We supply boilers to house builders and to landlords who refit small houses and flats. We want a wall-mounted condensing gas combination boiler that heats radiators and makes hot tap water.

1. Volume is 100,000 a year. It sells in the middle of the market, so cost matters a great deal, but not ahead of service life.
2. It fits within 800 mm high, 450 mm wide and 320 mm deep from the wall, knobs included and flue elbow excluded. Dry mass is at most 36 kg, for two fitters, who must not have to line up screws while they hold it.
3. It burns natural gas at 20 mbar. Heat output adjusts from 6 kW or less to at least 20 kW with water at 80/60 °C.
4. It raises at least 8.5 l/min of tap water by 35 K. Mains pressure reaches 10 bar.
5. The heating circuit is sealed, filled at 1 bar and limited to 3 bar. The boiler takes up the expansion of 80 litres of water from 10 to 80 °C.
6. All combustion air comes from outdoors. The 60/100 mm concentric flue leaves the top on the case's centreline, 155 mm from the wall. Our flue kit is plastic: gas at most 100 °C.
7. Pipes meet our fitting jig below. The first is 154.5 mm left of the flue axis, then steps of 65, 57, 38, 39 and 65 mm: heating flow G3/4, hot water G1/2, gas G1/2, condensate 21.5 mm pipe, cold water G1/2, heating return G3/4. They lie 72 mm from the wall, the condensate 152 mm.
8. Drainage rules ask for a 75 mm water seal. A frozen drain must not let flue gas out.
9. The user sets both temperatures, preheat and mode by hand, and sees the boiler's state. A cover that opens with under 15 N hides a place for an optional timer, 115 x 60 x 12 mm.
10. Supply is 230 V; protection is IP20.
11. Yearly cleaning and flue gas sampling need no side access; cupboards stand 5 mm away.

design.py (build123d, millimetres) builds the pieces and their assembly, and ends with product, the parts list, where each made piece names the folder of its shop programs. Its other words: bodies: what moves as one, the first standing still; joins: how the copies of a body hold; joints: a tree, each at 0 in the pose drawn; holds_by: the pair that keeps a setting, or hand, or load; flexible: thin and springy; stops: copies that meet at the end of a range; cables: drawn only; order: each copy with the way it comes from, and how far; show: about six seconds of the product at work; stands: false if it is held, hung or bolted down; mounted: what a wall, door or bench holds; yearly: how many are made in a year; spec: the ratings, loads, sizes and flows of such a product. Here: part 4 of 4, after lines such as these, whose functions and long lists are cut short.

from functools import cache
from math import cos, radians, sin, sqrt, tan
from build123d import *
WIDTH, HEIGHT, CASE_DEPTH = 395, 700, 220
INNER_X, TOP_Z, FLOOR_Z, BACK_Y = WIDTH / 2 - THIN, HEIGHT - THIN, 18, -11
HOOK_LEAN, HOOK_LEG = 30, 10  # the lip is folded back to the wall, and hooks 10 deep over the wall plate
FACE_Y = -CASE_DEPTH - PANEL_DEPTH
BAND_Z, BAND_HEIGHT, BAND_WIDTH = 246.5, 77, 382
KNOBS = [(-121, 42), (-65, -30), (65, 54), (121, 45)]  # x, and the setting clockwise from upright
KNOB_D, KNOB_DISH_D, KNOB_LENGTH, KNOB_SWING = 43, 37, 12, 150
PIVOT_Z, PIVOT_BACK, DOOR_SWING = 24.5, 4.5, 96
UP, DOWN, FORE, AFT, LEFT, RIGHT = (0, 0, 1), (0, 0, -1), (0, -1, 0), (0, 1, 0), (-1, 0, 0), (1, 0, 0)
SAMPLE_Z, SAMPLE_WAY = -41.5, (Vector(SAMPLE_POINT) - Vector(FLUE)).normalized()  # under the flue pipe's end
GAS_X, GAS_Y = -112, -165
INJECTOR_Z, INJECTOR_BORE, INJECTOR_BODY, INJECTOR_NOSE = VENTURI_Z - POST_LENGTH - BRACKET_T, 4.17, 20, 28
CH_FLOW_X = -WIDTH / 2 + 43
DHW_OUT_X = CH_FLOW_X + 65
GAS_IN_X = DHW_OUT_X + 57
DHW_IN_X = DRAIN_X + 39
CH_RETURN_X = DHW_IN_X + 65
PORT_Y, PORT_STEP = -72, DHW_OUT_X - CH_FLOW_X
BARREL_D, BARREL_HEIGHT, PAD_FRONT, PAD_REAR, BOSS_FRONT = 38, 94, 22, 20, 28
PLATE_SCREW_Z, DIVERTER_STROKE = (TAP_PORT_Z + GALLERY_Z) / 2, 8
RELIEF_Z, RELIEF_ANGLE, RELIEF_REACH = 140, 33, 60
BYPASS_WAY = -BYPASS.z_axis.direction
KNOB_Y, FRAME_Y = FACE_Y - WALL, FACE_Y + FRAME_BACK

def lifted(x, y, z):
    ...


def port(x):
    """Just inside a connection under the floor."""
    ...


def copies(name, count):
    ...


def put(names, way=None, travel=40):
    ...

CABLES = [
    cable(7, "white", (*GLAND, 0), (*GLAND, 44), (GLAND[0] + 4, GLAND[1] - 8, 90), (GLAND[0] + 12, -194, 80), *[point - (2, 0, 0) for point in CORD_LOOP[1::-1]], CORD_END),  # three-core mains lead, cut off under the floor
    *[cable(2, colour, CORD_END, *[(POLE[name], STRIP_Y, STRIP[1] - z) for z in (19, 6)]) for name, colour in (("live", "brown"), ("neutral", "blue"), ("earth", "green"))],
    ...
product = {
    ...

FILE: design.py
    "joints": [
        {"name": "door", "type": "hinge", "on": "case", "moves": "door", "at": lifted(0, FACE_Y + PIVOT_BACK, PIVOT_Z), "axis": RIGHT, "range": [0, DOOR_SWING], "holds_by": ["Catch grommet-1", "Door-1"]},
        # the valve's own actuator drives the stem and its own spring returns it; neither is drawn
        {"name": "diverter", "type": "slide", "on": "case", "moves": "diverter stem", "at": lifted(CH_FLOW_X, PORT_Y, FLOOR_Z + BARREL_HEIGHT), "axis": DOWN, "range": [0, DIVERTER_STROKE], "holds_by": ["Diverter valve-1", "Diverter stem-1"]},
        *[{"name": name, "type": "hinge", "on": "case", "moves": f"knob {k}", "at": lifted(x, KNOB_Y, BAND_Z), "axis": AFT, "range": [-KNOB_SWING - a, KNOB_SWING - a], "holds_by": [f"Potentiometer-{k}", f"Potentiometer shaft-{k}"]}
          for k, name, (x, a) in zip((1, 2, 3, 4), ("preheat", "hot water", "heating", "mode"), KNOBS)],
    ],
    # the knobs stop inside their potentiometers; the mode knob has no detents
    "stops": [{"joint": "door", "at": 0, "between": ["Door-1", "Door frame-1"]}, {"joint": "door", "at": DOOR_SWING, "between": ["Door-1", "Front panel-1"]},
              {"joint": "door", "at": DOOR_SWING, "between": ["Door-1", "Door frame-1"]},
              *[{"joint": "diverter", "at": at, "between": ["Diverter stem-1", "Diverter valve-1"]} for at in (0, DIVERTER_STROKE)]],
    "order": [  # the case is coated after its welds; couplers stand as one piece with their nuts and olives
        put("Back-1"), put("Floor-1", FORE, 300), put("Top-1", FORE, 300), put("Side-1", RIGHT), put("Side-2", LEFT),
        put(copies("Clinch nut", 6), UP, 15), put(copies("Back nut", 4), AFT), put(copies("Earth stud", 2), DOWN), put(copies("Earth tag", 2), UP), put(copies("Earth nut", 2), UP),
        put(copies("Barb pad", 2), DOWN), put("Thermostat grommet-1", DOWN), put("Gas inlet-1", DOWN),
        put("Sampling nipple-1", UP), put("Sampling nut-1", DOWN),
        {"group": "hydraulics", "steps": [
            put("Plate exchanger-1"), put(copies("Plate O-ring", 4), FORE), put(["Flow manifold-1", "Return manifold-1"], FORE, 80), put(copies("Plate screw", 2), FORE, 60),
            put(["Diverter valve-1", "Diverter stem-1"], UP, 80), put("Gallery plug-1", LEFT), put("Bypass valve-1", tuple(-BYPASS_WAY), 70), put(["Pipe coupler-1", "Drain cock-1"], FORE), put(["Flow sensor-1", "Pressure sensor-1"], FORE),
            put("Relief valve-1", UP), put("Relief pipe-1", (cos(radians(RELIEF_ANGLE)), sin(radians(RELIEF_ANGLE)), 0)), put("Vessel coupler-1", RIGHT), put("Vessel pipe-1", RIGHT),
            {"group": "pump", "steps": [put("Pump-1"), put("Pump O-ring-1", AFT)]}, put("@pump", FORE), put("Pump set screw, thread lock-1", RIGHT, 15)]},
        put("@hydraulics", [[0, 0, 22], [0, -300, 0]]), put("Cable gland-1", UP), put(["Flow regulator-1", "Relief outlet-1", "Gland nut-1"], DOWN),
        put(copies("Heating nipple", 2) + copies("Tap nipple", 2) + copies("Pump screw", 2) + copies("Inlet screw", 4), DOWN),
        put("Expansion vessel-1", [[0, 0, 13], [-18, 0, 0], [0, 0, -13], [0, -300, 0]]), put("Vessel bracket-1", [[0, -4, 0], [0, 0, -8], [0, -120, 0]]), put(copies("Top screw", 2), UP), put("Vessel screw-1", FORE),
        put("Union washer-1", UP), {"group": "return", "steps": [put("Return pipe-1"), put("Union nut-1", DOWN), put("Union liner-1", DOWN)]}, put("@return", [[0, 0, 36], [0, -250, 0]]),
        put(["Return thermistor-1", "Return thermistor clip-1"], FORE),  # clipped on once the brazed pipe is cold
        {"group": "trap", "steps": [put("Trap-1"), put("Trap lid-1", UP, 120), put("Condensate hose-1", UP), put("Drain O-ring-1", DOWN)]},
        put("Trap gasket-1", UP), put("@trap", [[0, 0, 16], [0, -150, 0]]), put(copies("Trap screw", 2) + ["Trap plug-1"], DOWN),
        {"group": "heat cell", "steps": [
            put("Heat exchanger-1"), put(copies("Core plug", 3), LEFT), put(copies("Core plug", 6)[3:], RIGHT), put(["Pipe coupler-2", "Flow thermistor-1"], FORE), put("Pipe coupler-3", DOWN),
            put(["Ignition electrode-1", "Flame electrode-1"], FORE, 70), put([f"Overheat cut-out{part}-1" for part in ("", " cap", " bracket", " tabs")], FORE), put(copies("Electrode screw", 4) + copies("Cut-out screw", 2), FORE),
            put(["Burner gasket-1", "Plaque tape-1"], UP), put("Burner plaque-1", UP), put("Burner hood-1", UP), put(copies("Hood screw", 6), UP),
            {"group": "sump", "steps": [put("Sump-1"), put("Sump cover-1", UP), put(copies("Sump sleeve", 6) + ["Sump gasket-1", "Sump O-ring-1"], UP), put("Flue thermistor-1", RIGHT)]}, put("@sump", DOWN),
            put(copies("Wave washer", 6), DOWN), put(copies("Sump screw", 6), DOWN)]},
        put("@heat cell", [[0, 0, 20], [0, -300, 0]]), put(copies("Exchanger screw", 4), FORE, 80),
        {"group": "duct", "steps": [put("Flue manifold-1"), put("Flue ring keeper-1", UP)]}, put("@duct", UP, 450), put(copies("Duct screw", 2), UP, 20), put("Flue O-ring-1", UP),
        {"group": "flue top", "steps": [put("Flue top-1"), put("Sampling tail-1", tuple(SAMPLE_WAY)), put(["Flue seal-1", "Air duct seal-1"], UP)]},
        put("Flue gasket-1", UP), put("@flue top", UP, 90), put(copies("Flue screw", 3), DOWN, 15), put("Sampling tube-1", [list(SAMPLE_WAY * 10 - (0, 0, 10)), [0, -80, 0]]), put("Sampling cap-1", UP),
        put("Gas pipe-1", [[0, 0, 17], [-30, 0, 0], [0, -250, 0]]), put("Gas bracket-1", FORE, 150), put(copies("Bracket screw", 2), FORE),
        {"group": "vent", "steps": [put("Vent tube-1"), put("Vent clip-1", UP, 120)]}, put("@vent", [[0, 0, 13], [-2, 0, 0], [0, -150, 0]]), put("Clip screw-1", FORE),
        put("Spark generator-1", FORE, 120), put(copies("Spark screw", 2), FORE),
        put("Gas valve-1", [[0, 0, 28], [0, -120, 0]]), put(copies("Valve screw", 2), DOWN, 20), put("Fan gasket-1", UP, 20),
        {"group": "blower", "steps": [
            put("Injector-1"), put("Injector pipe-1", DOWN), put("Injector plate-1", UP), put("Injector nut-1", UP), put("Venturi-1", UP), put(copies("Injector screw", 2), DOWN),
            put("Venturi O-ring-1", UP), put("Fan-1", UP), put("Venturi screw, thread lock-1", FORE)]},
        put("@blower", [[0, 0, 16], [0, -250, 0]]), *[put(f"Fan screw-{k}", [[0, 0, 48], [x, 0, 0], [0, -250, 0]]) for k, x in ((1, -33), (2, 33))], put("Flow pipe-1", FORE, 150),
        {"group": "control box", "steps": [
            put("Control box front-1"),
            {"group": "interface", "steps": [put("Interface board-1"), *[put([f"Potentiometer-{k}", f"Potentiometer shaft-{k}"], FORE) for k in (1, 2, 3, 4)], put(["Display-1", "Burner lamp-1"], FORE)]},
            put("@interface", AFT), put("Main board-1", AFT), put(["Terminal strip-1", "Terminal strip tubes-1"], AFT),
            put(copies("Interface screw", 4) + copies("Main board screw", 6) + copies("Strip screw", 2), AFT),
            {"group": "lid", "steps": [put("Control box lid-1"), put(copies("Box grommet", 3), FORE)]}, put("@lid", AFT), put(copies("Lid screw", 4), AFT, 50),
            put("Box bracket-1", DOWN), put("Hinge screw-1", LEFT), put("Hinge screw-2", RIGHT), put("Hinge nut-1", RIGHT, 15), put("Hinge nut-2", LEFT, 15),
            put("Lens-1", FORE), put("Box seal-1", FORE), put(copies("Knob", 4), FORE)]},
        *[put(f"Box stay-{k}", [[x, 0, 0], [0, -60, 0]]) for k, x in ((1, -12), (2, 12))], put(copies("Stay screw", 2), RIGHT), put(copies("Stay screw", 4)[2:], LEFT),
        put("@control box", FORE, 100), put(copies("Foot screw", 2), DOWN), put(copies("Ear screw", 2), FORE),
        {"group": "front", "steps": [
            put("Front panel-1"), put("Fascia-1", FORE),
            {"group": "door", "steps": [put("Door frame-1"), put(["Catch grommet-1", "Timer insert-1"], FORE), put("Door-1", FORE), put("Door pin-1", LEFT), put("Door pin-2", RIGHT)]},
            put("@door", AFT, 80), put(copies("Fascia screw", 4), AFT), put("Case seal-1", AFT)]},
        put("@front", FORE, 100), put(copies("Panel screw", 2), DOWN), put("Wall plate-1", [[0, 18 * sin(radians(HOOK_LEAN)), -18 * cos(radians(HOOK_LEAN))], [0, 40, 0]]),
    ],
    "cables": CABLES,
    "spec": {"size": [WIDTH, -KNOB_Y, HEIGHT], "grams": 32700, "volts": 230, "watts": 146, "ip": 20,
             "hot": {"Burner plaque-1": 900, "Burner hood-1": 100, "Fan-1": 60, "Heat exchanger-1": 90, **dict.fromkeys(["Pump-1", *copies("Heating nipple", 2)], 80)},
             "mates": [[name, thread] for thread, names in (("G3/4", copies("Heating nipple", 2)), ("G1/2", copies("Tap nipple", 2) + ["Gas inlet-1", "Relief outlet-1"])) for name in names],
             "loads": [{"in": "Heat exchanger-1", "bar": 3}, {"in": "Flow manifold-1", "bar": 10}, {"in": "Return manifold-1", "bar": 10}],
             "flows": [{"of": "water", "bar": 3, "in": port(CH_RETURN_X), "out": port(CH_FLOW_X), "open": {"diverter": 0}, "shut": {"diverter": DIVERTER_STROKE}, "bore": 12},
                       {"of": "water", "bar": 10, "in": port(DHW_IN_X), "out": port(DHW_OUT_X), "bore": 8},
                       {"of": "gas", "bar": 0.02, "in": port(GAS_IN_X), "out": lifted(GAS_X, GAS_Y, INJECTOR_Z + INJECTOR_NOSE - 2), "bore": 4}]},
    "show": [{"move": {"mode": -90}, "seconds": 1}, {"light": True, "seconds": 0.5}, {"move": {"heating": 80, "hot water": 130, "preheat": -90}, "seconds": 1.5},
             {"move": {"door": DOOR_SWING, "diverter": DIVERTER_STROKE}, "seconds": 1.5}, {"move": {"door": 0, "diverter": 0}, "seconds": 1.5}],
    "stands": False, "mounted": ["Wall plate-1"],
}
